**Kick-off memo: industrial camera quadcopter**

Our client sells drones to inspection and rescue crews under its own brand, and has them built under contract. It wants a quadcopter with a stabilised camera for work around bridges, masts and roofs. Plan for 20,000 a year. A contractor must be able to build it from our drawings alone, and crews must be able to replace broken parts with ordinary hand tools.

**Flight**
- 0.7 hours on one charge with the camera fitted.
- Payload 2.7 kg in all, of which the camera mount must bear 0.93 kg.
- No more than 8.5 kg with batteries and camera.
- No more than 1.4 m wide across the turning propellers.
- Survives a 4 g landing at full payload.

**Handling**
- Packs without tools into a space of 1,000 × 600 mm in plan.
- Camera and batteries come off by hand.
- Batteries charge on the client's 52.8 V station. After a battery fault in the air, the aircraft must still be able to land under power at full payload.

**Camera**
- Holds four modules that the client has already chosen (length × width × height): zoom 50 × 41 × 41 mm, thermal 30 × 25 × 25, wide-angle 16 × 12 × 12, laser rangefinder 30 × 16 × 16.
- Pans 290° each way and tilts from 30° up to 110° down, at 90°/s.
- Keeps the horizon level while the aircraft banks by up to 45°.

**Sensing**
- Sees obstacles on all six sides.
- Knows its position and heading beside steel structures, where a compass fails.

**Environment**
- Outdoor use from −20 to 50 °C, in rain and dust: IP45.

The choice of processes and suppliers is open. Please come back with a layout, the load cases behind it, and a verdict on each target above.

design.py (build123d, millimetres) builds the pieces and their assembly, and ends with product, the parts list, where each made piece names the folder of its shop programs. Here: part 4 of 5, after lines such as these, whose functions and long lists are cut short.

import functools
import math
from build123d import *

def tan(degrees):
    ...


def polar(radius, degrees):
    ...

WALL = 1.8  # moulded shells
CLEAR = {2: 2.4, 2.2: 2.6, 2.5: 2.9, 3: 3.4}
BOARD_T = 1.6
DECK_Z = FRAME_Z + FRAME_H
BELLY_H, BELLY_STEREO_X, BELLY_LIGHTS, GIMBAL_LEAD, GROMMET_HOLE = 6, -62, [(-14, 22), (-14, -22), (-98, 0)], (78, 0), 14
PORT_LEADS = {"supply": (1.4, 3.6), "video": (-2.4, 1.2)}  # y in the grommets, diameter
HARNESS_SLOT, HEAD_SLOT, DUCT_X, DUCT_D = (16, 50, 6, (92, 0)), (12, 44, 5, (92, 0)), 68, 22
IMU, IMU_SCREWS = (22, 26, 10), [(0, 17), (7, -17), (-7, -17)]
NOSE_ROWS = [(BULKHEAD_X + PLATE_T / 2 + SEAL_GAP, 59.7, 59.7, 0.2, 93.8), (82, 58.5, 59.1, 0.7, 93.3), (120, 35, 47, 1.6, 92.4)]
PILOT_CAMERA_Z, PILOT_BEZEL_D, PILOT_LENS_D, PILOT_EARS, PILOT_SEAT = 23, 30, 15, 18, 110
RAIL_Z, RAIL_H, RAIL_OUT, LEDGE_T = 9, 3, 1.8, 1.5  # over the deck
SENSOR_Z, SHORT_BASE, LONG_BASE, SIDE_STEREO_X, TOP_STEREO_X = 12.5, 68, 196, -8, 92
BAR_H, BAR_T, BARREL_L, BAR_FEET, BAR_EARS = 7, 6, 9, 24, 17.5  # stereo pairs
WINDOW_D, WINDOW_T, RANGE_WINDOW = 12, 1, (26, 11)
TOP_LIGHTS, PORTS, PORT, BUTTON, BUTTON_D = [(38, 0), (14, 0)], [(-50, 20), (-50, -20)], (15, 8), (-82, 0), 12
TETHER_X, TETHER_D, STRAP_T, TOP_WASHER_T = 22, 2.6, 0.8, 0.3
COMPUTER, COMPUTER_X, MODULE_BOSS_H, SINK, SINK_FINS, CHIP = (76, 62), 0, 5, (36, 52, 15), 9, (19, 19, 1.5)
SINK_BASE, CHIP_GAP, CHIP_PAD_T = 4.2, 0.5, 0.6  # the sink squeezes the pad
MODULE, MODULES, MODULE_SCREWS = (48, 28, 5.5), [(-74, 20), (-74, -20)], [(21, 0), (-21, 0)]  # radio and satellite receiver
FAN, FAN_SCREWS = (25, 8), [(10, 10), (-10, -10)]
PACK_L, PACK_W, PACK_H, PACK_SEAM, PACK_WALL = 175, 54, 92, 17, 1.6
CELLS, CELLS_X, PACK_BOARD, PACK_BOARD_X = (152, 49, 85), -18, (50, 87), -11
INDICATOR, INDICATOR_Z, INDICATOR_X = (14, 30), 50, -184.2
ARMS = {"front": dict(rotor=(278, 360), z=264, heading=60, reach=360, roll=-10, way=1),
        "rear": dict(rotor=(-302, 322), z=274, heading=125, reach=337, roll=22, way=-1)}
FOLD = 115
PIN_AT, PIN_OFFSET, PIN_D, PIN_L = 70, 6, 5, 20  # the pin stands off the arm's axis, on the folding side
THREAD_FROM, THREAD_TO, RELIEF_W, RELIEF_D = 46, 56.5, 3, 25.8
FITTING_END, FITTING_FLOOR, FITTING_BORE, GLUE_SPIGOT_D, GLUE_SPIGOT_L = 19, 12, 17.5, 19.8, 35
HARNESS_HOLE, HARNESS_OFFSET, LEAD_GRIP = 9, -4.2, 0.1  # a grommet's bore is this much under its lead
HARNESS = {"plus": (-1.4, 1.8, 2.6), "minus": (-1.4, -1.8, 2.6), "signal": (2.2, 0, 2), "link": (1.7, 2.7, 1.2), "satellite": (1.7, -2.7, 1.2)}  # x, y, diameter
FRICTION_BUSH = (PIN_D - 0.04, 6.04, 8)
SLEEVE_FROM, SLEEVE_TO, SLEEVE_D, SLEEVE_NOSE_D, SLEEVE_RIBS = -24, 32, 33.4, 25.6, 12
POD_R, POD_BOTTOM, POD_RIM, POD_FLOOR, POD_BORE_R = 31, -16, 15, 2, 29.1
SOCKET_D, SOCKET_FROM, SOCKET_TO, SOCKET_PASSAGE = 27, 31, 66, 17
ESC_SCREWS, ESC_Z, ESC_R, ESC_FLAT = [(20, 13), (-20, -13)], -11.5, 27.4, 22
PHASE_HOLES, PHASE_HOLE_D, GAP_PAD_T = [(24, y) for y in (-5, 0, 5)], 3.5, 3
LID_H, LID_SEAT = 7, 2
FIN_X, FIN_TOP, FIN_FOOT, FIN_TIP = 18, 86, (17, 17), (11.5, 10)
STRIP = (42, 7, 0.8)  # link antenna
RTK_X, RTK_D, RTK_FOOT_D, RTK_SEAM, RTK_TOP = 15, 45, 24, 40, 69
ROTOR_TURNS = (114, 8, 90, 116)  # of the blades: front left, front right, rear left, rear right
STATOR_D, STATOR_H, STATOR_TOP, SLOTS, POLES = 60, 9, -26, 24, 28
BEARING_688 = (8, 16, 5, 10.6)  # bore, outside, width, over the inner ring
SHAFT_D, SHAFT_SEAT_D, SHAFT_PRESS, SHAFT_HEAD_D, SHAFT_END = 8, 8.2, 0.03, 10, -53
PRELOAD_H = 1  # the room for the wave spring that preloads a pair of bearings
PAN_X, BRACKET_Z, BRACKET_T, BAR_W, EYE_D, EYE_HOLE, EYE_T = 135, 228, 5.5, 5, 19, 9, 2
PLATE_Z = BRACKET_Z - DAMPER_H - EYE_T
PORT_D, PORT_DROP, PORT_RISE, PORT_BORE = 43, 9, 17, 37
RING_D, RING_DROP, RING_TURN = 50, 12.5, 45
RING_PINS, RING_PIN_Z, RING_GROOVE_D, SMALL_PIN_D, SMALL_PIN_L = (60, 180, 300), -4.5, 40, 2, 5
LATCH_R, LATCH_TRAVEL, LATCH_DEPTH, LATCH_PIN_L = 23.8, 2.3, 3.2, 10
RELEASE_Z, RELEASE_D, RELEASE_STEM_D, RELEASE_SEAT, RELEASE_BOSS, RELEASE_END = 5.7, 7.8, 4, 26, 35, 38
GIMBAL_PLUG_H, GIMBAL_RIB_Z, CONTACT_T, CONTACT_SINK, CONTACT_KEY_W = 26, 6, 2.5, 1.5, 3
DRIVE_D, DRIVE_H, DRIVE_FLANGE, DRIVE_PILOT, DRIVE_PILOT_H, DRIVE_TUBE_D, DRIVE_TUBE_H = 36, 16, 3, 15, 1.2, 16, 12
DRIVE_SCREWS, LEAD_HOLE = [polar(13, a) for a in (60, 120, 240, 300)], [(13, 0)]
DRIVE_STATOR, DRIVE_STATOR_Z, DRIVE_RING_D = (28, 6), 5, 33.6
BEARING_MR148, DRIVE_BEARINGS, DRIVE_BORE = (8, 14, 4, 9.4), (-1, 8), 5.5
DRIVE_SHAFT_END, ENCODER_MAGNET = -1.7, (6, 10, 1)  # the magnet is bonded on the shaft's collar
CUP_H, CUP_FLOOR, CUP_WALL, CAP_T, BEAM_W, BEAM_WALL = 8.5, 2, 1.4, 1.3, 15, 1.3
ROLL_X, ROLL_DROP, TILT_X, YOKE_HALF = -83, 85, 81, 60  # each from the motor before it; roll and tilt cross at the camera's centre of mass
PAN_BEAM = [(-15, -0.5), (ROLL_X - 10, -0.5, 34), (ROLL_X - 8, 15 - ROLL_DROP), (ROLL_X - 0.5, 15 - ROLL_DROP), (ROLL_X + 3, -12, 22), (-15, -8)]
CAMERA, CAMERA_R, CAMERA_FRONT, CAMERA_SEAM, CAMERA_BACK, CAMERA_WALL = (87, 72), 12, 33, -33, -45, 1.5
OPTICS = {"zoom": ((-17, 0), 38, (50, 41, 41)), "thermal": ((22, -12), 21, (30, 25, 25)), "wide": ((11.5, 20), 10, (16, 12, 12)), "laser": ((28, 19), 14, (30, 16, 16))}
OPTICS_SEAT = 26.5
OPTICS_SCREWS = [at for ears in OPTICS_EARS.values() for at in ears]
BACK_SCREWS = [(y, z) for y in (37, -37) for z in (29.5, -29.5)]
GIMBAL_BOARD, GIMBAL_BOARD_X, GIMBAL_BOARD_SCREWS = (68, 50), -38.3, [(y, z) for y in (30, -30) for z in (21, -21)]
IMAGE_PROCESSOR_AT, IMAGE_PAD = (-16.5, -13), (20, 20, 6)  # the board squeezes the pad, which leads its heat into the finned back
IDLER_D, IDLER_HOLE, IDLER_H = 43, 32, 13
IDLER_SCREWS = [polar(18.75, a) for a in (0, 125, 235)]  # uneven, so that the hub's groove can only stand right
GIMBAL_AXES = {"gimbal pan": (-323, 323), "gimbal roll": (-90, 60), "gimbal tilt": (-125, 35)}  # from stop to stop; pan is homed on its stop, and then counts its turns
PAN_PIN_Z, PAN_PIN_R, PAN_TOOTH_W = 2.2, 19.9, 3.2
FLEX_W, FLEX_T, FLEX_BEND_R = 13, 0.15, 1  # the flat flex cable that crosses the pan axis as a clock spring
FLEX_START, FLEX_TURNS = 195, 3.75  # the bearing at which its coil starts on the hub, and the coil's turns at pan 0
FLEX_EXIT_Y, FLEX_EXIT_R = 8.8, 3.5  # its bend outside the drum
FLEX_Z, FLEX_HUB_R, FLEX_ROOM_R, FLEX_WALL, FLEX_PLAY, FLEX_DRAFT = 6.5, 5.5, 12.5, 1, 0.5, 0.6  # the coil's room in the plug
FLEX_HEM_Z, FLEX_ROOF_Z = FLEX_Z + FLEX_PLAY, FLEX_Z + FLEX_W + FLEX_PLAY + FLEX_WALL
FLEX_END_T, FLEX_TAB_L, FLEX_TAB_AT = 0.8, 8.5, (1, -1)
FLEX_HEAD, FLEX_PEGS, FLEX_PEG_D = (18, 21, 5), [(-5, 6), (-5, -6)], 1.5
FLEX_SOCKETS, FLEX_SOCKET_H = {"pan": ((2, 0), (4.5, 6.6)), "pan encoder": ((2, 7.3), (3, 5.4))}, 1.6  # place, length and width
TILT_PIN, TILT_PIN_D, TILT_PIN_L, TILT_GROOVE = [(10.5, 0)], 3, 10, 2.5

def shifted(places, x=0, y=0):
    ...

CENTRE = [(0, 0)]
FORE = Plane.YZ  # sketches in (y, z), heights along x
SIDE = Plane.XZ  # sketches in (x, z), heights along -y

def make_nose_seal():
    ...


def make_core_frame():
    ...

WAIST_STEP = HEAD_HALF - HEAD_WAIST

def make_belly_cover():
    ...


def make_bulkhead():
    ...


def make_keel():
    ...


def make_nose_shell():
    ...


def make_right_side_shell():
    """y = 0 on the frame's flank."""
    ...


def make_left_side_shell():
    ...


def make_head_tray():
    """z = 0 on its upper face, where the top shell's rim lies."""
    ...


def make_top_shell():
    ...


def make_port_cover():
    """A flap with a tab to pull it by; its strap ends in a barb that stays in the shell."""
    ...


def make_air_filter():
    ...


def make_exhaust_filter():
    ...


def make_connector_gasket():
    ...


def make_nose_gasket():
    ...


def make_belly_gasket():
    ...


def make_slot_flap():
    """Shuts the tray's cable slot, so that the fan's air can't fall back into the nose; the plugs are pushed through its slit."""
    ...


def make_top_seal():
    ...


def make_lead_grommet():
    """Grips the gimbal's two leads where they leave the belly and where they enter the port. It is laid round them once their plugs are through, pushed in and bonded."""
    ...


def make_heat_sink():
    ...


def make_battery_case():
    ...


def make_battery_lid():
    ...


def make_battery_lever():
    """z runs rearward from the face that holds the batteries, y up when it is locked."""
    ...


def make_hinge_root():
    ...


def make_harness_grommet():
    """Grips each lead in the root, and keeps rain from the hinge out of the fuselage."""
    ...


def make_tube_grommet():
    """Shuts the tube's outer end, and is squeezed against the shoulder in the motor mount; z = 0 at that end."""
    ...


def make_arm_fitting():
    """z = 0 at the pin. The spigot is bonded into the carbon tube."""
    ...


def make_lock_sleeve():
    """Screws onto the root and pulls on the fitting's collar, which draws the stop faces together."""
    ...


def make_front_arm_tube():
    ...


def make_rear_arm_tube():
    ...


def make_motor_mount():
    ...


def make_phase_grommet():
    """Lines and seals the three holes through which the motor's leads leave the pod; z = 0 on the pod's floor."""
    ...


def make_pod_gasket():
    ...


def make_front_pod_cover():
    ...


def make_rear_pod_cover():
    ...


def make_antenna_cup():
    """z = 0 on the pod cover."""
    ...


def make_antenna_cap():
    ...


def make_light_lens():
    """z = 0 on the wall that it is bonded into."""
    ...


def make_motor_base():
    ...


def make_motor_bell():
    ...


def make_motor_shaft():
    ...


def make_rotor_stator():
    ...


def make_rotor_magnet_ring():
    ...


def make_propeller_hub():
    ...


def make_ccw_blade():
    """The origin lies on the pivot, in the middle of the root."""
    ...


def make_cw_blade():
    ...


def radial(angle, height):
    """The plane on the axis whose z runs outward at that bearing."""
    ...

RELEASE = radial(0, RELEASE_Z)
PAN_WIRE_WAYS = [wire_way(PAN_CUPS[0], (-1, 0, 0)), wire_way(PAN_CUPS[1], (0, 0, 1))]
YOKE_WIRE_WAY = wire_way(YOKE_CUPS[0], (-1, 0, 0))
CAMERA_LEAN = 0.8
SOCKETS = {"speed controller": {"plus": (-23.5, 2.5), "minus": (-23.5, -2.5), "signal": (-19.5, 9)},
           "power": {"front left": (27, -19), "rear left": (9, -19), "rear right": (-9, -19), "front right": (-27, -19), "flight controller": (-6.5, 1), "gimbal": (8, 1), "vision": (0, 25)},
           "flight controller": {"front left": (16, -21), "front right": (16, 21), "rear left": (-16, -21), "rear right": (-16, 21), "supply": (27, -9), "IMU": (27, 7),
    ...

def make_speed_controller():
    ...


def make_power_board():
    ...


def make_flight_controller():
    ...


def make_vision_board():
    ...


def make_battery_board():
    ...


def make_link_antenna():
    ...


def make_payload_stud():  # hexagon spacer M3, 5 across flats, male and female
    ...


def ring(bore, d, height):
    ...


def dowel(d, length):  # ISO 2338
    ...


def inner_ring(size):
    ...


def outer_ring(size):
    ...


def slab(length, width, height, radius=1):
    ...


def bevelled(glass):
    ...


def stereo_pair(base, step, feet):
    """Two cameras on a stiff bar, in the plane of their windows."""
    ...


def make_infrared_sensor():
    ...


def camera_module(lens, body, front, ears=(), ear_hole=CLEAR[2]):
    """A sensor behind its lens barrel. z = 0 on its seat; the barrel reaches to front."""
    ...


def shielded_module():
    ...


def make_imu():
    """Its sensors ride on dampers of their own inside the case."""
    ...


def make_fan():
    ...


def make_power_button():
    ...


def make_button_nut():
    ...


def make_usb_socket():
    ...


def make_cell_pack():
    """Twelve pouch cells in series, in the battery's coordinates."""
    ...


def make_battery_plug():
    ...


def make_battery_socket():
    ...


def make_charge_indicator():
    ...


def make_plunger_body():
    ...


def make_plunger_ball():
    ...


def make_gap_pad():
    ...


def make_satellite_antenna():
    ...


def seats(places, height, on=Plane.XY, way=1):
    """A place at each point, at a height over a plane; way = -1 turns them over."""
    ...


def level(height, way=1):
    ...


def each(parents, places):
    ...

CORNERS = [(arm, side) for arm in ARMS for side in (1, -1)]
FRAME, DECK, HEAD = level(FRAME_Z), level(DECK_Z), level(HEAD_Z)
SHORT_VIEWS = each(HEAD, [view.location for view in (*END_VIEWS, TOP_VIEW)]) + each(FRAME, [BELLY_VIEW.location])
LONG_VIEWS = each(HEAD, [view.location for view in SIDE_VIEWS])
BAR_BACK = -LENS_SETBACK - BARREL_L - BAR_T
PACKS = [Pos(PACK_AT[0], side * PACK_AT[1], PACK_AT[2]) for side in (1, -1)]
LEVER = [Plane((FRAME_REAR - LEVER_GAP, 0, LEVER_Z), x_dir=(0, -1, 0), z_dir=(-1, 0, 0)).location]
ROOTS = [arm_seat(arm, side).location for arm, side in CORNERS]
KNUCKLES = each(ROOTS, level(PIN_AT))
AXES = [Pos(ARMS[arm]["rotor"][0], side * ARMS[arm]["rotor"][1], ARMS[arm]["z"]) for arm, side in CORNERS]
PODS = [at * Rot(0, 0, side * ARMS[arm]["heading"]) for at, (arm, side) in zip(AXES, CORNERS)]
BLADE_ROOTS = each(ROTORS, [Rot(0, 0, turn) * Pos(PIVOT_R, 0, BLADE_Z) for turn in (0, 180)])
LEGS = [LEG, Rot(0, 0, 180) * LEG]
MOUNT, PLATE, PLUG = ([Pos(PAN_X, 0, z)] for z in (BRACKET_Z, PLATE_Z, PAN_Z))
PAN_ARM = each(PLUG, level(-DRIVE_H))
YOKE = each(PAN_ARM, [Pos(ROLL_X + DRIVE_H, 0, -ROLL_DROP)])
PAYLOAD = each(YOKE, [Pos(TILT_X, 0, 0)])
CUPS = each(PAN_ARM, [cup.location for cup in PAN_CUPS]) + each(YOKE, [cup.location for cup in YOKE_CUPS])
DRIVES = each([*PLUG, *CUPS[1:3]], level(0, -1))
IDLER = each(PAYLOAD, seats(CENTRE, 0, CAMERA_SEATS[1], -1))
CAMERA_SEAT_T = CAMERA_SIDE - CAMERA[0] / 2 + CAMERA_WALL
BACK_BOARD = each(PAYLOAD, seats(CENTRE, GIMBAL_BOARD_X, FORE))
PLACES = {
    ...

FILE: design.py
    "Release spring": each(PLATE, seats(CENTRE, RELEASE_SEAT, RELEASE)),
    "Latch pin": each(PLATE, seats([(LATCH_R, 0)], 0.4 - LATCH_DEPTH)),
    "Pan stop pin": each(PLUG, seats(CENTRE, PAN_PIN_R - SMALL_PIN_L, radial(180, PAN_PIN_Z))),
    "Pan stop ring": each(PAN_ARM, level(PAN_BEAM[0][1])),
    "Tilt stop pin": each(CUPS[3:], seats(TILT_PIN, IDLER_H - DRIVE_H - TILT_GROOVE + 0.4)),
    "Lead grommet": [FRAME[0] * Pos(*GIMBAL_LEAD, -BELLY_H) * Rot(0, 180, 0)] + each(PLATE, level(PORT_RISE)),
    "Port contacts": each(PLUG, level(GIMBAL_PLUG_H + CONTACT_T)),
    "Plug contacts": each(PLUG, level(GIMBAL_PLUG_H)),
    "Flex spool": PLUG, "Flex drum": PLUG,
    "Flex tab": each(PLUG, seats([FLEX_TAB_AT], FLEX_Z)),
    "Flex head": each(PLUG, level(FLEX_ROOF_Z)),
    "Gimbal motor base": DRIVES, "Gimbal motor cup": DRIVES, "Gimbal motor shaft": DRIVES,
    "Gimbal stator": each(DRIVES, level(DRIVE_STATOR_Z)),
    "Gimbal magnet ring": each(DRIVES, level(DRIVE_STATOR_Z - 0.5)),
    "Gimbal bearing outer ring": each(DRIVES, [Pos(0, 0, z) for z in DRIVE_BEARINGS]) + each(IDLER, level(IDLER_H - BEARING_MR148[2])),
    "Gimbal bearing inner ring": each(DRIVES, [Pos(0, 0, z) for z in DRIVE_BEARINGS]) + each(IDLER, level(IDLER_H - BEARING_MR148[2])),
    "Gimbal wave spring": each(DRIVES, level(DRIVE_TUBE_H)),
    "Encoder magnet": each(DRIVES, level(DRIVE_SHAFT_END, -1)),
    "Gimbal encoder": each(DRIVES, level(-CUP_FLOOR, -1)),
    "Gimbal base screw": each(DRIVES, seats(DRIVE_SCREWS, -CUP_FLOOR, way=-1)),
    "Gimbal cup screw": each(DRIVES[:2], seats(DRIVE_SCREWS, DRIVE_H + CUP_FLOOR))
    + each(DRIVES[2:], [Pos(x, y, DRIVE_H + CAMERA_SEAT_T + (x + 1.9 - CAMERA_SEAM) * tan(CAMERA_LEAN)) for x, y in DRIVE_SCREWS]),
    "Pan arm": PAN_ARM, "Roll yoke": YOKE, "Camera case": PAYLOAD, "Camera back": PAYLOAD, "Idler hub": IDLER, "Idler pin": CUPS[3:],
    "Pan arm cover": each(PAN_ARM, seats(CENTRE, BEAM_W / 2, SIDE)),
    "Yoke cover": each(YOKE, level(BEAM_W / 2)),
    "Lead bush": each(DRIVES, seats(LEAD_HOLE, DRIVE_FLANGE, way=-1)),
    "Wire bush": each(PAN_ARM, [seats(CENTRE, 2.2, on, -1)[0] for on in PAN_WIRE_WAYS]) + each(YOKE, seats(CENTRE, 2.2, YOKE_WIRE_WAY, -1)),
    "Yoke bush": each(YOKE, seats(CENTRE, 5, FORE, -1)),
    "Camera gasket": each(PAYLOAD, seats(CENTRE, CAMERA_SEAM, FORE, -1)),
    "Motor cap": each(CUPS, level(CUP_H)),
    "Idler hub screw": each(IDLER, seats(IDLER_SCREWS, 2)),
    "Idler pin screw": each(CUPS[3:], seats(DRIVE_SCREWS, CUP_FLOOR + 2)),
    **{name: each(PAYLOAD, seats([OPTICS[name.split()[0].lower()][0]], OPTICS_SEAT, FORE)) for name in ("Zoom camera", "Thermal camera", "Wide camera", "Laser rangefinder")},
    "Optics screw": each(PAYLOAD, seats(OPTICS_SCREWS, OPTICS_SEAT - 2, FORE, -1)),
    "Image processor pad": each(PAYLOAD, seats([IMAGE_PROCESSOR_AT], CAMERA_BACK + CAMERA_WALL, FORE)),
    "Gimbal board": BACK_BOARD,
    "Gimbal board screw": each(BACK_BOARD, seats(GIMBAL_BOARD_SCREWS, BOARD_T)),
    "Camera back screw": each(PAYLOAD, seats(BACK_SCREWS, CAMERA_SEAM - 2, FORE, -1)),
}


# ---------------------------------------------------------------- bodies and joints
CORNER_NAMES = [f"{arm} {'left' if side > 0 else 'right'}" for arm, side in CORNERS]
GIMBAL_LINKS = ["gimbal plug", "pan arm", "roll yoke", "camera"]
SLEEVE_TRAVEL = [ARMS[arm]["reach"] - SOCKET_TO - PIN_AT - SLEEVE_TO for arm, _ in CORNERS]  # off its thread, a sleeve slides on as far as the motor mount
BLADE_SWING = (-143, 143)  # until it meets its neighbour's root
LOST_MOTION = (-151, 151)  # of the pan stop ring, from one flank of the arm's beam to the other


def copies(name, piece):
    return [at * piece for at in PLACES[name]]


def of(name, k=0, sets=1):
    """The copies of a piece in the k-th of so many like sets."""
    count = len(PLACES[name]) // sets
    return [f"{name}-{k * count + n + 1}" for n in range(count)]


def one(name, k=0):
    return f"{name}-{k + 1}"


def point(at, x=0, y=0, z=0):
    return [round(v, 3) for v in Plane(at).from_local_coords((x, y, z))]


def way(at, x=0, y=0, z=1):
    plane = Plane(at)
    return [round(v, 6) for v in plane.x_dir * x + plane.y_dir * y + plane.z_dir * z]


def tube_of(k):
    return one("Front arm tube", k) if k < 2 else one("Rear arm tube", k - 2)


def cover_of(k):
    return one("Front pod cover", k) if k < 2 else one("Rear pod cover", k - 2)


def blade_of(n):
    return one("CCW blade", n - 2) if 2 <= n < 6 else one("CW blade", n % 4)


def bodies():
    # The legs come off by hand, and the damping plate sways on its dampers; here they count to the frame
    found = {"frame": [], "battery lever": of("Battery lever"), "detent ball": of("Plunger ball"), "release button": ["Release button-1", "Latch pin-1"],
             "lock ring": ["Gimbal lock ring-1", *of("Ring pin")], "gimbal plug": ["Gimbal plug-1", "Plug contacts-1", "Pan stop pin-1", "Flex drum-1", "Flex head-1"], "pan stop ring": of("Pan stop ring")}
    for k, side in enumerate(("left", "right")):
        found[f"{side} battery"] = [one(name, k) for name in ("Battery case", "Battery lid", "Cell pack", "Battery board", "Battery plug", "Charge indicator")]
    for k, corner in enumerate(CORNER_NAMES):
        arm = ("Arm fitting", "Motor mount", "Clamp screw", "Tube pin screw", "Motor screw, thread lock", "Thermal pad", "Speed controller", "Speed controller screw", "Pod screw", "Phase grommet", "Pod gasket",
               "Link antenna", "Motor base", "Motor stator", "Motor bearing outer ring", "Friction bush", "Tube grommet")
        mast = [copy for name in ("Antenna cup", "Antenna screw", "Satellite antenna", "Antenna cap") for copy in of(name, k - 2, 2)] if k >= 2 else [one("Blanking pin", k + 2)]
        rotor = ("Motor bell", "Motor shaft", "Motor magnet ring", "Motor bearing inner ring", "Motor wave spring", "Shaft washer", "Shaft screw, thread lock", "Propeller hub", "Hub screw, thread lock",
                 "Blade washer", "Blade wave washer", "Propeller clamp", "Pivot screw, thread lock")
        found[f"{corner} arm"] = [tube_of(k), cover_of(k), one("Light lens", k), *mast, *[copy for name in arm for copy in of(name, k, 4)]]
        found[f"{corner} sleeve"] = [one("Lock sleeve", k)]
        found[f"{corner} rotor"] = [copy for name in rotor for copy in of(name, k, 4)]
        found |= {f"{corner} blade {n + 1}": [blade_of(2 * k + n)] for n in range(2)}
    found |= {"pan arm": ["Pan arm-1", "Pan arm cover-1", "Flex spool-1", "Flex tab-1", *of("Wire bush")[:2], *of("Motor cap", 0, 2)],
              "roll yoke": ["Roll yoke-1", "Yoke cover-1", "Wire bush-3", "Yoke bush-1", "Idler pin-1", "Tilt stop pin-1", "Gimbal bearing inner ring-7", *of("Idler pin screw"), *of("Motor cap", 1, 2)],
              "camera": ["Gimbal bearing outer ring-7", *[copy for name in ("Camera case", "Camera back", "Camera gasket", "Idler hub", "Idler hub screw", "Zoom camera", "Thermal camera", "Wide camera", "Laser rangefinder",
                                                                            "Optics screw", "Image processor pad", "Gimbal board", "Gimbal board screw", "Camera back screw") for copy in of(name)]]}
    for k in range(3):
        found[GIMBAL_LINKS[k]] += [copy for name in ("Gimbal motor base", "Gimbal stator", "Gimbal bearing outer ring", "Gimbal encoder", "Gimbal base screw", "Lead bush") for copy in of(name, k, 3)]
        found[GIMBAL_LINKS[k + 1]] += [copy for name in ("Gimbal motor cup", "Gimbal motor shaft", "Gimbal magnet ring", "Gimbal bearing inner ring", "Gimbal wave spring", "Encoder magnet", "Gimbal cup screw")
                                       for copy in of(name, k, 3)]
    return found


def joint(name, kind, on, moves, at, axis, span=None, **more):
    return {"name": name, "type": kind, "on": on, "moves": moves, "at": at, "axis": axis, **({"range": list(span)} if span else {}), **more}


def stowed(k):
    """What must be set before an arm folds: its sleeve drawn back, and both blades pointing outward."""
    (arm, side), corner = CORNERS[k], CORNER_NAMES[k]
    return {f"{corner} lock.slide": SLEEVE_TRAVEL[k], f"{corner} rotor": (side * ARMS[arm]["heading"] - 90 - ROTOR_TURNS[k] + 180) % 360 - 180,
            f"{corner} blade 1 fold": 86, f"{corner} blade 2 fold": -86}


def joints():
    found = [joint("battery lock", "hinge", "frame", "battery lever", point(LEVER[0]), way(LEVER[0]), (0, 90), holds_by=["Wave washer-1", "Battery lever-1"]),
             joint("detent", "slide", "frame", "detent ball", point(PLACES["Plunger ball"][0]), [1, 0, 0], (0, 0.58))]
    for at, side in zip(PACKS, ("left", "right")):
        found.append(joint(f"{side} battery slide", "slide", "frame", f"{side} battery", point(at, z=RAIL_Z), [-1, 0, 0], (0, PACK_L), comes_out=True, after={"battery lock": 90}))
    pressed = {"gimbal release": LATCH_TRAVEL}
    found += [joint("gimbal release", "slide", "frame", "release button", point(PLATE[0], RELEASE_SEAT, z=RELEASE_Z), [-1, 0, 0], (0, LATCH_TRAVEL)),
              joint("gimbal lock", "hinge", "frame", "lock ring", point(PLATE[0], z=RING_PIN_Z), [0, 0, 1], (0, RING_TURN), after=pressed, holds_by=["Latch pin-1", "Gimbal lock ring-1"]),
              joint("gimbal change", "slide", "frame", "gimbal plug", point(PLATE[0]), [0, 0, -1], (0, GIMBAL_PLUG_H), comes_out=True, after=pressed | {"gimbal lock": RING_TURN},
                    holds_by="hand")]  # once the ring is open, the gimbal comes down into the user's hand
    for k, corner in enumerate(CORNER_NAMES):
        first = stowed(k) | (stowed(k + 2) | {f"{CORNER_NAMES[k + 2]} arm fold": FOLD} if k < 2 else {})
        # The sleeve locks an arm open; unlocked, the friction bush keeps it where it is left
        found += [joint(f"{corner} arm fold", "hinge", "frame", f"{corner} arm", point(KNUCKLES[k], PIN_OFFSET), way(KNUCKLES[k], 0, 1, 0), (0, FOLD), after=first,
                        holds_by=[one("Friction bush", k), one("Hinge pin", k)]),
                  # The sleeve is captive on the arm: it leaves the root's thread after seven turns, and then slides along the tube
                  joint(f"{corner} lock", "turn-slide", f"{corner} arm", f"{corner} sleeve", point(KNUCKLES[k], z=FITTING_END), way(KNUCKLES[k]), (0, SLEEVE_TRAVEL[k]),
                        holds_by=[one("Lock sleeve", k), one("Hinge root", k)]),
                  joint(f"{corner} rotor", "hinge", f"{corner} arm", f"{corner} rotor", point(AXES[k], z=STATOR_TOP), [0, 0, 1])]
        found += [joint(f"{corner} blade {n + 1} fold", "hinge", f"{corner} rotor", f"{corner} blade {n + 1}", point(BLADE_ROOTS[2 * k + n]), [0, 0, 1], BLADE_SWING,
                        holds_by=[one("Blade wave washer", 2 * k + n), blade_of(2 * k + n)]) for n in range(2)]
    for k, (name, span) in enumerate(GIMBAL_AXES.items()):
        found.append(joint(name, "hinge", GIMBAL_LINKS[k], GIMBAL_LINKS[k + 1], point(DRIVES[k], z=DRIVE_H / 2), way(DRIVES[k]), span))
    return found + [joint("pan stop", "hinge", "pan arm", "pan stop ring", point(DRIVES[0], z=DRIVE_H / 2), way(DRIVES[0]), LOST_MOTION)]


def stops():
    meet = {**{f"{corner} arm fold": [one("Arm fitting", k), one("Hinge root", k)] for k, corner in enumerate(CORNER_NAMES)},
            "battery lock": ["Battery lever-1", "Lever stop pin-1"], "gimbal release": ["Latch pin-1", "Damping plate-1"], "gimbal lock": ["Gimbal lock ring-1", "Latch pin-1"],
            "pan stop": ["Pan stop ring-1", "Pan arm-1"], "gimbal pan": ["Pan stop ring-1", "Pan arm-1"], "gimbal roll": ["Roll yoke-1", "Pan arm-1"], "gimbal tilt": ["Idler hub-1", "Tilt stop pin-1"]}
    return [{"joint": j["name"], "at": at, "between": meet[j["name"]]} for j in joints() if j["name"] in meet for at in j["range"]]


def port_flaps():
    root = PORT[0] / 2 + 6
    return [{"name": f"{side} port", "of": one("Port cover", k), "box": [[-root, -root, -3], [root, root, 6]], "at": point(at, root + 2, z=STRAP_T), "axis": [0, 1, 0], "range": [0, 100]}
            for k, (at, side) in enumerate(zip(PLACES["Port cover"], ("left", "right")))]

def joins():
    pairs = lambda first, second, how: [[a, b, how] for a, b in zip(of(first), of(second))]
    onto = lambda names, host, how="glue": [[name, host, how] for name in names]
    found = [*onto(of("Port cover"), "Top shell-1", "snap"), ["Air filter-1", "Nose shell-1", "glue"], ["Lever stop pin-1", "Core frame-1", "press"],
             ["Vision processor-1", "Vision board-1", "solder"], ["Processor pad-1", "Heat sink-1", "glue"], *onto(of("Battery socket"), "Power board-1", "solder"),
             *onto([*of("Camera window")[:10], *[one("Infrared window", k) for k in (0, 1, 2, 4, 5)], *of("Light lens")[4:6], *of("Beacon LED")[:2], *of("Exhaust filter"), *of("USB socket")], "Top shell-1"),
             *onto([*of("Camera window")[10:], "Infrared window-4", *of("Light lens")[6:], *of("Beacon LED")[2:]], "Belly cover-1"),
             *pairs("Battery lid", "Battery case", "weld"), *pairs("Cell pack", "Battery case", "glue"), *pairs("Battery board", "Cell pack", "solder"),
             *pairs("Battery plug", "Battery board", "solder"), *pairs("Charge indicator", "Battery case", "glue"),
             *pairs("Hinge pin", "Hinge root", "press"), *pairs("Friction bush", "Arm fitting", "press"), *pairs("Harness grommet", "Hinge root", "press"), *pairs("Phase grommet", "Motor mount", "press"),
             ["Lead grommet-1", "Belly cover-1", "glue"], ["Lead grommet-2", "Damping plate-1", "glue"], *pairs("Lead bush", "Gimbal motor base", "press"),
             *onto(of("Wire bush")[:2], "Pan arm-1", "press"), *onto(["Wire bush-3", "Yoke bush-1"], "Roll yoke-1", "press"),
             ["Belly gasket-1", "Belly cover-1", "glue"], ["Nose seal-1", "Core frame-1", "glue"], *onto(["Nose seal-2", "Top seal-1", "Slot flap-1"], "Head tray-1"),
             *onto([*of("Connector gasket"), "Nose gasket-1"], "Bulkhead-1"), *pairs("Pod gasket", "Motor mount", "glue"), ["Camera gasket-1", "Camera case-1", "glue"],  # self-adhesive on that side
             *pairs("Light lens", "Motor mount", "glue"), *pairs("Thermal pad", "Motor mount", "glue"), *pairs("Motor stator", "Motor base", "glue"),
             *pairs("Motor magnet ring", "Motor bell", "glue"), *pairs("Motor shaft", "Motor bell", "press"), *pairs("Antenna cap", "Antenna cup", "glue"), *pairs("Satellite antenna", "Antenna cup", "glue"),
             *pairs("Leg pin", "Leg socket", "press"), *pairs("Leg plug", "Leg strut", "glue"), *pairs("Leg strut", "Leg tee", "glue"), *pairs("Skid tube", "Leg tee", "glue"),
             *onto(of("Damper"), "Gimbal bracket-1", "snap"), *onto(of("Damper"), "Damping plate-1", "snap"), ["Port contacts-1", "Damping plate-1", "glue"], ["Plug contacts-1", "Gimbal plug-1", "glue"],
             *pairs("Gimbal stator", "Gimbal motor base", "glue"), *pairs("Gimbal magnet ring", "Gimbal motor cup", "glue"), *pairs("Gimbal motor shaft", "Gimbal motor cup", "press"),
             *pairs("Encoder magnet", "Gimbal motor shaft", "glue"), ["Gimbal encoder-1", "Gimbal plug-1", "glue"],
             *pairs("Flex spool", "Gimbal motor shaft", "glue"), *pairs("Flex tab", "Flex spool", "glue"),  # epoxy on primed nylon; it also covers the tab's solder joints and the flex's bend in the hub
             *pairs("Flex drum", "Gimbal plug", "glue"), *pairs("Flex head", "Flex drum", "glue"),  # neutral silicone; a bead of it holds the flex in the drum's window
             *onto(["Gimbal encoder-2", "Pan arm cover-1", *of("Motor cap", 0, 2)], "Pan arm-1"), *onto(["Gimbal encoder-3", "Yoke cover-1", *of("Motor cap", 1, 2)], "Roll yoke-1"),  # caps and covers peel off their tape
             *onto(["Zoom camera-1", "Thermal camera-1", "Wide camera-1", "Laser rangefinder-1"], "Camera case-1"),  # a bead of silicone seals each barrel
             ["Image processor pad-1", "Camera back-1", "glue"], ["Gimbal bearing outer ring-7", "Idler hub-1", "press"], ["Tilt stop pin-1", "Roll yoke-1", "press"], ["Pan stop pin-1", "Gimbal plug-1", "press"],
             ["Latch pin-1", "Release button-1", "press"], *onto(of("Ring pin"), "Gimbal lock ring-1", "press")]
    for k in range(4):
        found += [[tube_of(k), one("Arm fitting", k), "glue"], [one("Motor mount", k), tube_of(k), "clamp"], [one("Link antenna", k), cover_of(k), "glue"],
                  [one("Skid cushion", k), one("Skid tube", k // 2), "press"],
                  *onto(of("Motor bearing outer ring", k, 4), one("Motor base", k), "press"), [one("Tube grommet", k), tube_of(k), "press"],
                  [one("Blanking pin", k), one("Tube grommet" if k > 1 else "Harness grommet", k % 2), "press"]]
    for k in range(3):
        found += onto(of("Gimbal bearing outer ring", k, 3), one("Gimbal motor base", k), "press")
    return found


# ---------------------------------------------------------------- order of assembly
def put(names, travel=20, x=0, y=0, z=None):
    """Steps that bring copies in from a direction of their own (their +z, if none is given); those that come the same way go together."""
    steps = {}
    for name in of(names) if isinstance(names, str) and names in PLACES else [names] if isinstance(names, str) else names:
        piece, _, number = name.rpartition("-")
        steps.setdefault(tuple(way(PLACES[piece][int(number) - 1], x, y, int(not (x or y)) if z is None else z)), []).append(name)
    return [{"put": group, "from": list(direction), "travel": travel} for direction, group in steps.items()]


def unit(name, first, steps, direction, travel=None):
    """A group that is built aside on its first piece, and then brought in along a direction, or along a path."""
    return [{"group": name, "steps": [{"put": [first]}, *steps]}, {"put": [f"@{name}"], **({"from": direction, "travel": travel} if travel else {"path": direction})}]


def bearing_pair(kind, k):
    return [step for n, z in enumerate((1, -1) if kind == "Motor" else (-1, 1)) for step in put([one(f"{kind} bearing {which} ring", 2 * k + n) for which in ("outer", "inner")], z=z)]


def sensor_unit(k, bar, direction):
    return unit(f"sensors {k + 1}", bar, [*put(one("Infrared sensor", k)), *put(one("Infrared screw", k))], direction, 40)


def fuselage_order():
    up, screws = [0, 0, 1], of("Stereo screw")
    return [{"put": ["Core frame-1"]}, *put("Lever stop pin", z=-1), *put(["Plunger body-1", "Plunger ball-1"]),
            *unit("bulkhead", "Bulkhead-1", [*put("Nose gasket"), *unit("power", "Power board-1", put("Battery socket"), [1, 0, 0], 30), *put("Power board screw"), *put("Connector gasket")], up, 20), *put("Nose seal-1"),
            *put("Keel"), *put("Deck screw", 60), *put("IMU", 60), *put("IMU screw", 60), *put("Flight controller", 60), *put("Flight controller screw", 60),
            *unit("tray", "Head tray-1", put(["Nose seal-2", "Top seal-1", "Slot flap-1"]), up, 20), *put("Tray screw"),
            *unit("computer", "Vision board-1", [*put("Vision processor"), *unit("sink", "Heat sink-1", put("Processor pad", z=-1), up, 20), *put("Heat sink screw")], up, 30),
            *put(["Radio module-1", "Satellite receiver-1", "Fan-1"]), *put("Module screw"), *put("Fan screw"),
            *[step for k, bar in ((0, "Stereo pair-1"), (1, "Stereo pair-2"), (4, "Side stereo pair-1"), (5, "Side stereo pair-2")) for step in sensor_unit(k, bar, up)], *put(screws[:8]),
            *put("Left side shell", y=1), *put("Right side shell", y=-1), *put("Side screw"),
            *put("Hinge root"), *put("Root screw", 90)]


def port_order():
    port = [*put("Port contacts", 40, z=-1), *put("Release spring", 40), *put("Release button", 40), *put("Latch pin", z=-1)]
    return [*unit("mount", "Gimbal bracket-1", put("Damper", z=-1), [0, 0, -1], 20), *put("Bracket screw", 50), *unit("port", "Damping plate-1", [*port, *put("Lead grommet-2")], [0, 0, -1], 30), *put("Lead grommet-1", 50)]


def closing_order():
    """The belly goes on once the arms' leads are plugged in."""
    up, down, windows, filters, lenses, leds, screws = [0, 0, 1], [0, 0, -1], *map(of, ("Camera window", "Infrared window", "Light lens", "Beacon LED", "Stereo screw"))
    return [*unit("belly", "Belly cover-1", [*put(windows[10:]), *put(filters[3]), *put(lenses[6:]), *put(leds[2:]), *put("Belly gasket"), *sensor_unit(3, "Stereo pair-4", up), *put(screws[10:])], down, 30),
            *put("Belly screw"), *put("Payload stud"), *port_order(),
            *unit("nose", "Nose shell-1", [*put("Air filter", 80), *put("Pilot camera", 90, z=-1), *put("Pilot camera screw", 80)], [1, 0, 0], 80), *put("Nose screw", 190),
            *unit("top", "Top shell-1", [*put(windows[:10]), *put(filters[:3] + filters[4:]), *put(lenses[4:6]), *put(leds[:2], 45), *put("Exhaust filter"), *put("Power button"), *put("Button nut", 45),
                                         *put("USB socket", 45, z=-1), *put("Port cover"), *sensor_unit(2, "Stereo pair-3", down), *put(screws[8:10], 40)], up, 40), *put("Top washer", 40), *put("Top screw", 40)]


def arm_order(k):
    """The finished harness is drawn outward through root, fitting and tube, bullet contacts first; then its grommets go in, and it is plugged in before the pod is shut."""
    corner, some = CORNER_NAMES[k], lambda name, *args, **more: put(of(name, k, 4), *args, **more)
    bell = unit(f"{corner} bell", one("Motor bell", k), [*some("Motor shaft", 40, z=-1), *some("Motor magnet ring", 40)], [0, 0, -1], 40)
    motor = unit(f"{corner} motor", one("Motor base", k), [*bearing_pair("Motor", k), *some("Motor stator", 30, z=-1), *bell, *some("Motor wave spring"), *some("Shaft washer"), *some("Shaft screw, thread lock")], [0, 0, -1], 20)
    mast = [*put(one("Antenna cup", k - 2)), *put(of("Antenna screw", k - 2, 2)), *put(one("Satellite antenna", k - 2)), *put(one("Antenna cap", k - 2), 40), *some("Link antenna")] if k >= 2 else some("Link antenna", 60, x=-1)
    pod = unit(f"{corner} pod", one("Motor mount", k), [*put(one("Light lens", k)), *motor, *some("Motor screw, thread lock", 45), *some("Phase grommet", 40), *some("Thermal pad", 40), *some("Speed controller", 40),
                                                        *some("Speed controller screw", 40), *some("Pod gasket")], way(ROOTS[k]), 50)
    propeller = unit(f"{corner} propeller", one("Propeller hub", k), [*some("Blade washer", z=-1), *put([blade_of(2 * k), blade_of(2 * k + 1)], z=-1), *some("Blade wave washer", z=-1),
                                                                      *some("Propeller clamp"), *some("Pivot screw, thread lock")], [0, 0, -1], 20)
    inward = [way(ROOTS[k], z=-10), [0, 0, -50]]
    grommets = [{"put": [one("Harness grommet", k)], "path": inward}, *some("Tube grommet", z=-1)]
    if k < 2:
        grommets += [{"put": [one("Blanking pin", k)], "path": inward}, *put(one("Blanking pin", k + 2), z=-1)]
    return [*unit(f"{corner} fitting", one("Arm fitting", k), some("Friction bush"), way(ROOTS[k]), 30), *some("Hinge pin", 30), *put(tube_of(k), 50, z=-1), *some("Lock sleeve", 300), *grommets,
            *pod, *some("Tube pin screw"), *some("Clamp screw"), *unit(f"{corner} cover", cover_of(k), mast, [0, 0, 1], 20), *some("Pod screw"), *propeller, *some("Hub screw, thread lock")]


def leg_order(k):
    some, down = lambda name, *args, **more: put(of(name, k, 2), *args, **more), way(LEGS[k], z=-1)
    return [*unit(f"leg socket {k + 1}", one("Leg socket", k), some("Leg pin", 45), [0, 1 - 2 * k, 0], 30), *some("Leg screw", 40),
            *unit(f"leg {k + 1}", one("Leg tee", k), [*some("Skid tube", 200, x=1), *some("Skid cushion", 30), *some("Leg strut", 40), *some("Tee screw"), *some("Leg collar", 50), *some("Leg plug", 40)], down, 40)]


def drive_order(k, direction, travel):
    some = lambda name, *args, **more: put(of(name, k, 3), *args, **more)
    cup = unit(f"gimbal rotor {k + 1}", one("Gimbal motor cup", k), some("Gimbal magnet ring", z=-1), way(DRIVES[k]), 25)
    return unit(f"gimbal motor {k + 1}", one("Gimbal motor base", k),
                [*bearing_pair("Gimbal", k), *some("Gimbal stator"), *some("Gimbal motor shaft", 25, z=-1), *some("Gimbal wave spring"), *cup, *some("Encoder magnet")], direction, travel)


def gimbal_order():
    """The leads are drawn through as each link goes on; bushes, covers, caps and the camera's back come last."""
    fix = lambda k: [*put(of("Gimbal base screw", k, 3), 35), *put(one("Lead bush", k), 35), *put(one("Gimbal encoder", k), 35)]
    back = unit("camera back", "Camera back-1", [*put("Image processor pad"), *put("Gimbal board"), *put("Gimbal board screw")], [[-8, 0, 0], [0, 0, -80]])
    camera = unit("camera", "Camera case-1", [*drive_order(2, [0, 1, 0], 20), *put(of("Gimbal cup screw", 2, 3), 100), *put(["Zoom camera-1", "Thermal camera-1", "Wide camera-1", "Laser rangefinder-1"], 80, z=-1),
                                              *put("Optics screw", 70), *put("Camera gasket"), *put("Idler hub"), *put("Idler hub screw"),
                                              *put(["Gimbal bearing outer ring-7", "Gimbal bearing inner ring-7"])], [[0, -2.85, 0], [100, 0, 0]])
    yoke = unit("yoke", "Roll yoke-1", [*put("Yoke bush"), *drive_order(1, [-1, 0, 0], 20), *put(of("Gimbal cup screw", 1, 3), 100), *camera, *fix(2),
                                        *put("Tilt stop pin"), *put("Idler pin"), *put("Idler pin screw")], [1, 0, 0], 100)
    # The flex goes in wound tight on its spool; under the drum it is let out to the middle of its travel, before the pan arm is screwed on
    clock_spring = [*unit("spool", "Flex spool-1", put("Flex tab"), [0, 0, 1], 40), *put("Flex drum", 30), *put("Flex head")]
    pan = unit("pan", "Gimbal plug-1", [*put("Pan stop pin"), *drive_order(0, [0, 0, -1], 20), *fix(0), *clock_spring, *put("Plug contacts"), *put("Pan stop ring", 30, z=-1)], [0, 0, 1], 20)
    collar = {**put("Gimbal lock ring", 30)[0], "turn": {"at": point(PLATE[0]), "axis": [0, 0, 1], "angle": RING_TURN}}
    whole = unit("gimbal", "Pan arm-1", [*pan, *put(of("Gimbal cup screw", 0, 3)), *yoke, *fix(1), *put("Wire bush", 40), *put("Motor cap"), *put("Pan arm cover", 80),
                                        {"put": ["Yoke cover-1"], "path": [[0, 0, 0.55], [1.2, 0, 0], [0, 0, 35], [140, 0, 0]]}, *back, *put("Camera back screw", 80), collar], [0, 0, -1], 40)
    return [*whole, *put("Ring pin", 70)]


def battery_order(k):
    cells = unit(f"cells {k + 1}", one("Cell pack", k), [*put(one("Battery board", k)), *put(one("Battery plug", k))], [0, -1, 0], 60)
    return unit(f"battery {k + 1}", one("Battery case", k), [*cells, *put(one("Charge indicator", k)), *put(one("Battery lid", k), y=-1)], [-1, 0, 0], 200)


def lever_order():
    return [*put("Wave washer"), *put("Battery lever"), *put("Nylon washer"), *put("Shoulder screw", 30)]


# ---------------------------------------------------------------- cables
# Only the arms' supply wires and the rotors' phase leads are single cores; every other lead is one cable with all its cores, return included
AIRCRAFT = Location()


def run(body, at, *corners):
    """Corners of a cable's way, in the coordinates of a copy; a fourth number is the radius of that bend."""
    return [(body, Vector(point(at, *corner[:3])), *corner[3:]) for corner in corners]


def inside(*corners):
    return run("frame", AIRCRAFT, *corners)


def plugged(piece, socket, rise, body="frame", k=0, aside=0, radius=0):
    """The start of a cable that rises from a board's socket."""
    x, y = SOCKETS[piece.lower().removesuffix(" board")][socket]
    return run(body, PLACES[piece][k], (x + aside, y, BOARD_T), (x + aside, y, BOARD_T + rise, *[radius] * bool(radius)))


def cable(d, corners, colour="black"):
    """Straight runs, joined by bends of 3.5 diameters."""
    ways = [(b[1] - a[1]).normalized() for a, b in zip(corners, corners[1:])]
    through = []
    for (body, at, *radius), come, go in zip(corners, ways[:1] + ways, ways + ways[-1:]):
        bend, r = come.get_angle(go), radius[0] if radius else 3.5 * d
        reach, middle = r * tan(bend / 2), (go - come) * (r * tan(bend / 4) / 2 / math.cos(math.radians(bend / 2)))
        marks = [(at, go)] if bend < 3 else [(at - come * reach, come), *[(at + middle, (come + go).normalized())] * (bend > 40), (at + go * reach, go)]
        through += [[body, [round(v, 2) for v in spot], [round(v, 4) for v in heading]] for spot, heading in marks]
    return {"d": d, "finish": f"{colour} rubber", "through": through}


def arm_cables(k):
    (arm, side), body, root = CORNERS[k], f"{CORNER_NAMES[k]} arm", ROOTS[k]
    front, pod = arm == "front", lambda *corners: run(body, PODS[k], *corners)
    to_board = lambda socket: plugged("Speed controller", socket, HARNESS[socket][0] - ESC_Z - BOARD_T, body, k, radius=3.1 * HARNESS[socket][2])[::-1]

    def hinge(lead):
        """Past the hinge pin, and on in a loose coil that the fold draws out of the tube."""
        (x, y, _), end = HARNESS[lead], PIN_AT + FITTING_END + GLUE_SPIGOT_L
        coil = [(*shifted([polar(6, 180 + 90 * n)], x, y)[0], end + 16 + 13 * n) for n in range(9)]
        return (run("frame", root, (x, y, -27), (x, y, 5), (HARNESS_OFFSET + x, y, THREAD_FROM))
                + run(body, root, (HARNESS_OFFSET + x, y, PIN_AT + FITTING_END), (HARNESS_OFFSET + x, y, end), *coil) + pod((-SOCKET_TO, y, x)))

    def into_pod(lead):
        return hinge(lead) + pod((-27, *HARNESS[lead][1::-1]))

    def down(x, y, z):
        """Through the deck, and for a rear arm along the frame."""
        return inside((x, side * y, z), *([(x, side * y, DECK_Z - 8)] if front else [(x, side * y, 358 - x), (50, side * (y + 17), 358 - x)]))

    def coax(module, lane):
        x, y = MODULES[module]
        return inside((x + MODULE[0] / 2 - 6.5, y + 2 * lane * side, 398.6), (-48, y + 2 * lane * side, 398.6), (-43, side * 37, 400 + 2 * lane), (44, side * 37, 400 + 2 * lane),
                      (56, side * (14 + 2 * lane), 397), *[(HEAD_SLOT[3][0], side * (12.4 + 1.8 * lane), z) for z in (397, 382)]) + down(96, 14 + 2 * lane, 364)

    found = []
    for socket, pole, colour in (("plus", 1, "red"), ("minus", -1, "black")):
        start = plugged("Power board", CORNER_NAMES[k], 14, aside=2.5 * pole)
        found.append(cable(HARNESS[socket][2], start + down(87, (18.5 if front else 10) + 1.5 * pole * side, start[0][1].Z) + hinge(socket) + to_board(socket), colour))
    found.append(cable(2, plugged("Flight controller", CORNER_NAMES[k], 20 if front else 10.5) + into_pod("signal") + to_board("signal"), "white"))
    dipole = pod((FIN_X, 5.4, 5), (FIN_X, 6.2, 12)) if front else pod((-11, 0, 5), (-11, 0, POD_RIM + LID_H - WALL - STRIP[2]))
    found.append(cable(1.2, coax(0, 1 + front) + into_pod("link") + dipole))
    if not front:
        found.append(cable(1.2, coax(1, 0.3) + into_pod("satellite") + pod((RTK_X, -1, 4.5), (RTK_X, -1, RTK_SEAM))))
    return found + [cable(2, pod((x, y, ESC_Z), (x, y, STATOR_TOP + 3))) for x, y in PHASE_HOLES]


def fuselage_cables():
    vision, controller, power = (functools.partial(plugged, piece) for piece in ("Vision board", "Flight controller", "Power board"))
    behind = lambda at, x, z, by: run("frame", at, (x, 0, z - by), (x, 0, z))
    port = lambda y: inside((GIMBAL_LEAD[0], y, 258), (GIMBAL_LEAD[0], y, 223, 11), (108, y, 235.6, 11), (PAN_X, y, 235.6, 11), (PAN_X, y, PLATE_Z + PORT_RISE - 2))  # with a drip loop
    lamps, slot = PLACES["Beacon LED"], HEAD_SLOT[3][0]
    (supply_y, supply_d), (video_y, _) = PORT_LEADS.values()
    found = [cable(supply_d, power("gimbal", 34) + inside((92, 4, DECK_Z - 8)) + port(supply_y)),
             cable(2.6, power("flight controller", 34) + inside((92, -4, 273), (40, -16, 273)) + controller("supply", 12)[::-1]),
             cable(2.6, power("vision", 22) + inside((slot, 19, 374), (slot, 19, 402), (56, 22, 408)) + vision("supply", 14)[::-1]),
             cable(1.6, controller("IMU", 14.5) + run("frame", PLACES["IMU"][0], (0, -7, IMU[2] + 6.1), (0, -7, IMU[2])))]
    ways = [controller(f"light {n + 1}", 18) + run("frame", lamp, (0, 0, 12), (0, 0, 3)) for n, lamp in enumerate(lamps[2:])]
    ways += [vision(f"light {n + 1}", 18 + n) + run("frame", lamp, (0, 0, 8.6), (0, 0, 3)) for n, lamp in enumerate(lamps[:2])]
    ways += [vision(name, 14) + run("frame", view, (x, 2 * BAR_H, BAR_BACK - WAIST_STEP + BAR_T / 2), (x, BAR_H / 2, BAR_BACK - WAIST_STEP + BAR_T / 2))
             for name, view, x in zip(("left", "right"), LONG_VIEWS, (-40, 40))]
    ways += [vision("front", 12) + inside((58, 15, 399), (98, 14, 399)) + run("frame", SHORT_VIEWS[0], (14, -2.5, BAR_BACK)),
             vision("rear", 12) + inside((-60, 3, 406)) + behind(SHORT_VIEWS[1], -8, BAR_BACK, 10),
             vision("top", 12) + run("frame", SHORT_VIEWS[2], (8, 12, BAR_BACK + BAR_T / 2), (8, BAR_H / 2, BAR_BACK + BAR_T / 2)),
             vision("pilot", 11) + inside((52, -17.3, 399), (slot, -17.3, 399), (slot, -17.3, 352), (slot, 0, 337), (slot, 0, DECK_Z + PILOT_CAMERA_Z), (PILOT_SEAT - 9, 0, DECK_Z + PILOT_CAMERA_Z)),
             vision("belly", 11) + inside((52, -18.6, 399), (slot, -18.6, 399), (slot, -18.6, 255), (-40, -8, 255), (BELLY_STEREO_X + BAR_H / 2, -8, 255)),
             vision("gimbal", 11) + inside((52, -19.9, 399), (slot, -19.9, 399), (slot, -19.9, DECK_Z - 8)) + port(video_y),
             vision("button", 12) + behind(PLACES["Power button"][0], 0, -11, 6),
             vision("fan", 14) + inside((-26, -34.8, 404), (42, -34.8, 404), (44, -6, 398), (DUCT_X - FAN[0] / 2, -6, 398))]
    ways += [vision(f"USB {n + 1}", 11) + behind(at, 0, -9, 6) for n, at in enumerate(PLACES["USB socket"])]
    ways += [vision(name, 10) + run("frame", PLACES[piece][0], (12, side * 8, 11.6), (12, side * 8, MODULE[2])) for name, piece, side in (("radio", "Radio module", 1), ("satellite", "Satellite receiver", -1))]
    return found + [cable(1.2, corners) for corners in ways]


def battery_cables(k):
    """Both leads are flat, and go into side-entry sockets on the cells' side of the board."""
    along, (taps, panel) = functools.partial(run, f"{('left', 'right')[k]} battery", PACKS[k]), shifted(SOCKETS["battery"].values(), y=PACK_H / 2)
    behind, floor = PACK_BOARD_X - 2.2, 2.8
    return [cable(1, along((PACK_BOARD_X, *taps), (behind, taps[0], taps[1] + 4.5), (behind, taps[0], taps[1] + 15), (CELLS_X, taps[0], taps[1] + 15))),
            cable(0.5, along((PACK_BOARD_X, *panel), (behind, panel[0], panel[1] - 4.5), (behind - 1, panel[0], floor), (3.3 - PACK_L, 0, floor), (3.3 - PACK_L, 0, INDICATOR_Z), (INDICATOR_X, 0, INDICATOR_Z)))]


def gimbal_way(first, aside=0, out=0):
    """From the flex's tab or from behind a motor, through the hollow shafts and the beams' channels, into the camera. aside, out: its place in the bundle."""
    deep, pad, (pan, yoke, camera) = 8.2, FLEX_Z + FLEX_W / 2 + 5 * aside, GIMBAL_LINKS[1:]
    legs = [run(pan, PLUG[0], (out, FLEX_TAB_AT[1] + FLEX_END_T / 2, pad), (out, aside, pad - 4))
            + run(pan, PAN_ARM[0], (out, aside, -deep - out), (-22, aside, -4.2 - out), (ROLL_X - 3.7 + out, aside, -6.2 - out, 28), (ROLL_X - 4.2 + out, aside, 22 - ROLL_DROP),
                  (ROLL_X - deep + out, aside, out - ROLL_DROP)),
            run(yoke, YOKE[0], (9 - out, out, aside), (8.8 - out, YOKE_HALF + 3.7 + out, aside, 30), (TILT_X - 22, YOKE_HALF + 4.2 + out, aside), (TILT_X + out, YOKE_HALF + deep + out, aside)),
            run(camera, PAYLOAD[0], (out, 38.4 - out, aside), (-10, 36.5 - out, 2 + aside), (-21, 30 + 2 * aside, 8 + 2 * out))]
    return [corner for leg in legs[first:] for corner in leg]


def plug_cables():
    """The flex runs from its tab through the coil and the drum's window to its head, and on in a fold to the contacts. The pan motor's and encoder's leads rise beside the drum to the head."""
    plug, steps = functools.partial(run, GIMBAL_LINKS[0], PLUG[0]), round(12 * FLEX_TURNS)
    inner, outer, flank, middle = FLEX_HUB_R + FLEX_T, FLEX_ROOM_R - FLEX_T, FLEX_ROOM_R + FLEX_WALL + 2 * FLEX_T, FLEX_Z + FLEX_W / 2
    roof, lid, (long, wide, _) = FLEX_ROOF_Z + FLEX_END_T / 2, GIMBAL_PLUG_H - CONTACT_SINK - FLEX_T / 2, FLEX_HEAD
    radii = [inner + (outer - inner) * (n / steps) ** 2 for n in range(steps + 1)]
    coil = [(*polar(r / math.cos(math.radians(15)), FLEX_START + 30 * n), middle, 0.9 * r if n else FLEX_BEND_R) for n, r in enumerate(radii)]
    flex = (run(GIMBAL_LINKS[1], PLUG[0], (FLEX_TAB_AT[0] - FLEX_TAB_L / 2, FLEX_TAB_AT[1], middle), *coil[:2])
            + plug(*coil[2:], (-flank, FLEX_EXIT_Y, middle, FLEX_EXIT_R), (-flank, 0, middle, FLEX_BEND_R), (-flank, 0, roof, FLEX_BEND_R), (-long / 2, 0, roof)))
    fold = plug((0, -wide / 2, roof), (0, -flank, roof, FLEX_BEND_R), (0, -flank, lid, FLEX_BEND_R), (0, wide / 2, lid))
    found = [cable(FLEX_T, flex, "orange"), cable(FLEX_T, fold, "orange")]  # the middle line of a strip that stands on edge, and is cut to an L where it rises

    def to_head(socket, height, *radius):
        (x, y), (length, _) = FLEX_SOCKETS[socket]
        beside, mouth = math.sqrt((flank + 1) ** 2 - y ** 2), FLEX_ROOF_Z + FLEX_END_T + FLEX_SOCKET_H / 2
        return plug((beside, y, height, *radius), (beside, y, mouth, *radius), (x + length / 2, y, mouth))

    return found + [cable(1.3, plug((*LEAD_HOLE[0], 1.5 - DRIVE_STATOR_Z), (*LEAD_HOLE[0], CUP_FLOOR + 1.3, 4)) + to_head("pan", CUP_FLOOR + 3.8, 4), "red"),
                    cable(0.8, plug((*polar(8, 30), CUP_FLOOR + 2.5)) + to_head("pan encoder", CUP_FLOOR + 2.5))]


def gimbal_cables():
    """Each lead has a plug of its own, 4.2 x 1.8 at most, which is drawn through shafts and holes before the slit bushes go in."""
    board = lambda socket: plugged("Gimbal board", socket, 8, "camera")[::-1]
    (hole, _), face, behind = LEAD_HOLE[0], -CUP_FLOOR - 2.1, CAMERA_SEAM + 5
    found = []
    for name, d, lane in (("link", 1, (0, 0)), ("supply 1", 1.2, polar(1.2, 90)), ("supply 2", 1.2, polar(1.2, 270))):
        found.append(cable(d, gimbal_way(0, *lane) + run("camera", PAYLOAD[0], (behind, 14, 18 + lane[1])) + board(name)))
    for k, (name, reach, turn) in enumerate((("pan", 1.2, 0), ("roll", 1.2, 180), ("tilt", 2, 60))):
        own = lambda *corners: run(GIMBAL_LINKS[k], DRIVES[k], *corners) if k else []  # the pan motor is reached through the flex
        found += [cable(1.3, own((hole, 0, DRIVE_STATOR_Z - 1.5), (hole, 0, face - 3.2), (1.9, 0, face - 3.2)) + gimbal_way(k, *polar(reach, turn - 27)) + board(name), "red"),
                  cable(0.8, own((-8, 0, face), (-8, 0, face - 3.2), (-1.9, 0, face - 3.2)) + gimbal_way(k, *polar(reach, turn + 33)) + board(f"{name} encoder"))]
    for name, ((y, z), _, (long, _, _)) in OPTICS.items():
        found.append(cable(0.8, run("camera", PAYLOAD[0], (OPTICS_SEAT - long, y, z), (behind, y, z)) + board(name)))
    return found


def safety_cords():
    """Two slack, crimped loops of steel rope round bracket and plate catch the camera if the dampers let go."""
    loop = [(21.5, -12), (12.5, 0), (12.5, 7), (22, 7), (45, -17), (45, -24.5), (31, -24.5), (21.8, -12.4)]
    return [cable(0.8, run("frame", MOUNT[0], *[(x, y, z) for x, z in loop])) for y in (40, -40)]


def cables():
    return [*[lead for k in range(4) for lead in arm_cables(k)], *fuselage_cables(), *battery_cables(0), *battery_cables(1), *gimbal_cables(), *safety_cords(), *plug_cables()]


# ---------------------------------------------------------------- materials and finishes
GREY, BLACK, GREY_PAINT, BLACK_PAINT = "#3b3e43 plastic", "#1f2023 plastic", "#35383c paint", "#1c1d20 paint"
ROTOR_MOTOR = "frameless brushless outrunner motor 6009, 24 slots, 28 poles, 130 rpm/V, 52.8 V 800 W, sensorless"
GIMBAL_MOTOR = "frameless brushless gimbal motor 2806, 12 slots, 14 poles, 10 ohm, 17 V 5 W"
PAN_FLEX = "polyimide flat flex cable 13 x 0.15, 16 cores of 35 um rolled copper, supply cores 6 A"


def thread(male, d, pitch, start, end):
    return {"male": male, "d": d, "pitch": pitch, "from": [0, 0, start], "to": [0, 0, end]}


def made(folder, material, finish, **more):
    return {"folder": folder, "material": material, "finish": finish, **more}


def cast(folder, finish, **more):
    return made(folder, "aluminium A380", finish, **more)


def shell(folder):
    return made(folder, "PC-ABS", GREY)


def nylon(folder, **more):
    return made(folder, "PA6-GF30", BLACK, **more)


def board(folder):
    return made(folder, "FR4", "green")


def bought(name, grams, finish, **more):
    return {"bought": name, "grams": grams, "finish": finish, **more}


def standard(name, finish="black zinc flake"):  # every thread in metal, the plunger's too, is fitted with medium thread lock
    return {"bought": name, "finish": finish}


def carbon(name, grams):
    return bought(name, grams, "#17181a plastic", material="carbon fibre")


if __name__ == "__main__":
    assembly = Compound(children=[
        *copies("Core frame", make_core_frame()),  # Core frame
        *copies("Bulkhead", make_bulkhead()),  # Bulkhead
        *copies("Keel", make_keel()),  # Keel
        *copies("Belly cover", make_belly_cover()),  # Belly cover
        *copies("Nose shell", make_nose_shell()),  # Nose shell
        *copies("Left side shell", make_left_side_shell()),  # Left side shell
        *copies("Right side shell", make_right_side_shell()),  # Right side shell
        *copies("Head tray", make_head_tray()),  # Head tray
        *copies("Top shell", make_top_shell()),  # Top shell
        *copies("Port cover", make_port_cover()),  # Port cover
        *copies("Air filter", make_air_filter()),  # Air filter
        *copies("Exhaust filter", make_exhaust_filter()),  # Exhaust filter
        *copies("Connector gasket", make_connector_gasket()),  # Connector gasket
        *copies("Lead grommet", make_lead_grommet()),  # Lead grommet
        *copies("Nose gasket", make_nose_gasket()),  # Nose gasket
        *copies("Belly gasket", make_belly_gasket()),  # Belly gasket
        *copies("Slot flap", make_slot_flap()),  # Slot flap
        *copies("Nose seal", make_nose_seal()),  # Nose seal
        *copies("Top seal", make_top_seal()),  # Top seal
        *copies("Top washer", ring(2.2, 5, TOP_WASHER_T)),  # Top washer
        *copies("Payload stud", make_payload_stud()),  # Payload stud
        *copies("Heat sink", make_heat_sink()),  # Heat sink
        *copies("Light lens", make_light_lens()),  # Light lens
        *copies("Power board", make_power_board()),  # Power board
        *copies("Flight controller", make_flight_controller()),  # Flight controller
        *copies("Vision board", make_vision_board()),  # Vision board
        *copies("Vision processor", slab(*CHIP, 0.3)),  # Vision processor
        *copies("Processor pad", slab(*CHIP[:2], CHIP_PAD_T, 0.3)),  # Processor pad
        *copies("Radio module", shielded_module()),  # Radio module
        *copies("Satellite receiver", shielded_module()),  # Satellite receiver
        *copies("IMU", make_imu()),  # IMU
        *copies("Fan", make_fan()),  # Fan
        *copies("Stereo pair", stereo_pair(SHORT_BASE, 0, BAR_FEET)),  # Stereo pair
        *copies("Side stereo pair", stereo_pair(LONG_BASE, WAIST_STEP, LONG_BASE / 2 - 10)),  # Side stereo pair
        *copies("Infrared sensor", make_infrared_sensor()),  # Infrared sensor
        *copies("Camera window", bevelled(ring(0, WINDOW_D, WINDOW_T))),  # Camera window
        *copies("Infrared window", bevelled(slab(*RANGE_WINDOW, WINDOW_T, 4))),  # Infrared window
        *copies("Pilot camera", camera_module(PILOT_LENS_D, (9, 20, 20), NOSE_ROWS[-1][0] + 4 - PILOT_SEAT, [(PILOT_EARS, 0), (-PILOT_EARS, 0)], CLEAR[2.2])),  # Pilot camera
        *copies("Beacon LED", ring(0, 15, 3)),  # Beacon LED
        *copies("Power button", make_power_button()),  # Power button
        *copies("Button nut", make_button_nut()),  # Button nut
        *copies("USB socket", make_usb_socket()),  # USB socket
        *copies("Battery case", make_battery_case()),  # Battery case
        *copies("Battery lid", make_battery_lid()),  # Battery lid
        *copies("Battery board", make_battery_board()),  # Battery board
        *copies("Battery lever", make_battery_lever()),  # Battery lever
        *copies("Cell pack", make_cell_pack()),  # Cell pack
        *copies("Battery plug", make_battery_plug()),  # Battery plug
        *copies("Battery socket", make_battery_socket()),  # Battery socket
        *copies("Charge indicator", make_charge_indicator()),  # Charge indicator
        *copies("Plunger body", make_plunger_body()),  # Plunger body
        *copies("Plunger ball", make_plunger_ball()),  # Plunger ball
        *copies("Lever stop pin", dowel(3, 12)),  # Lever stop pin

        *copies("Hinge root", make_hinge_root()),  # Hinge root
        *copies("Harness grommet", make_harness_grommet()),  # Harness grommet
        *copies("Tube grommet", make_tube_grommet()),  # Tube grommet
        *copies("Blanking pin", dowel(HARNESS["satellite"][2], 6)),  # Blanking pin
        *copies("Friction bush", ring(*FRICTION_BUSH)),  # Friction bush
        *copies("Arm fitting", make_arm_fitting()),  # Arm fitting
        *copies("Hinge pin", dowel(PIN_D, PIN_L)),  # Hinge pin
        *copies("Lock sleeve", make_lock_sleeve()),  # Lock sleeve
        *copies("Front arm tube", make_front_arm_tube()),  # Front arm tube
        *copies("Rear arm tube", make_rear_arm_tube()),  # Rear arm tube
        *copies("Motor mount", make_motor_mount()),  # Motor mount
        *copies("Phase grommet", make_phase_grommet()),  # Phase grommet
        *copies("Pod gasket", make_pod_gasket()),  # Pod gasket
        *copies("Front pod cover", make_front_pod_cover()),  # Front pod cover
        *copies("Rear pod cover", make_rear_pod_cover()),  # Rear pod cover
        *copies("Antenna cup", make_antenna_cup()),  # Antenna cup
        *copies("Antenna cap", make_antenna_cap()),  # Antenna cap
        *copies("Link antenna", make_link_antenna()),  # Link antenna
        *copies("Satellite antenna", make_satellite_antenna()),  # Satellite antenna
        *copies("Speed controller", make_speed_controller()),  # Speed controller
        *copies("Thermal pad", make_gap_pad()),  # Thermal pad
        *copies("Motor base", make_motor_base()),  # Motor base
        *copies("Motor bell", make_motor_bell()),  # Motor bell
        *copies("Motor shaft", make_motor_shaft()),  # Motor shaft
        *copies("Motor stator", make_rotor_stator()),  # Motor stator
        *copies("Motor magnet ring", make_rotor_magnet_ring()),  # Motor magnet ring
        *copies("Motor bearing outer ring", outer_ring(BEARING_688)),  # Motor bearing outer ring
        *copies("Motor bearing inner ring", inner_ring(BEARING_688)),  # Motor bearing inner ring
        *copies("Shaft washer", ring(4.3, 10, 0.8)),  # Shaft washer
        *copies("Motor wave spring", ring(SHAFT_D + 0.1, 10.4, PRELOAD_H)),  # Motor wave spring
        *copies("Propeller hub", make_propeller_hub()),  # Propeller hub
        *copies("CW blade", make_cw_blade()),  # CW blade
        *copies("CCW blade", make_ccw_blade()),  # CCW blade
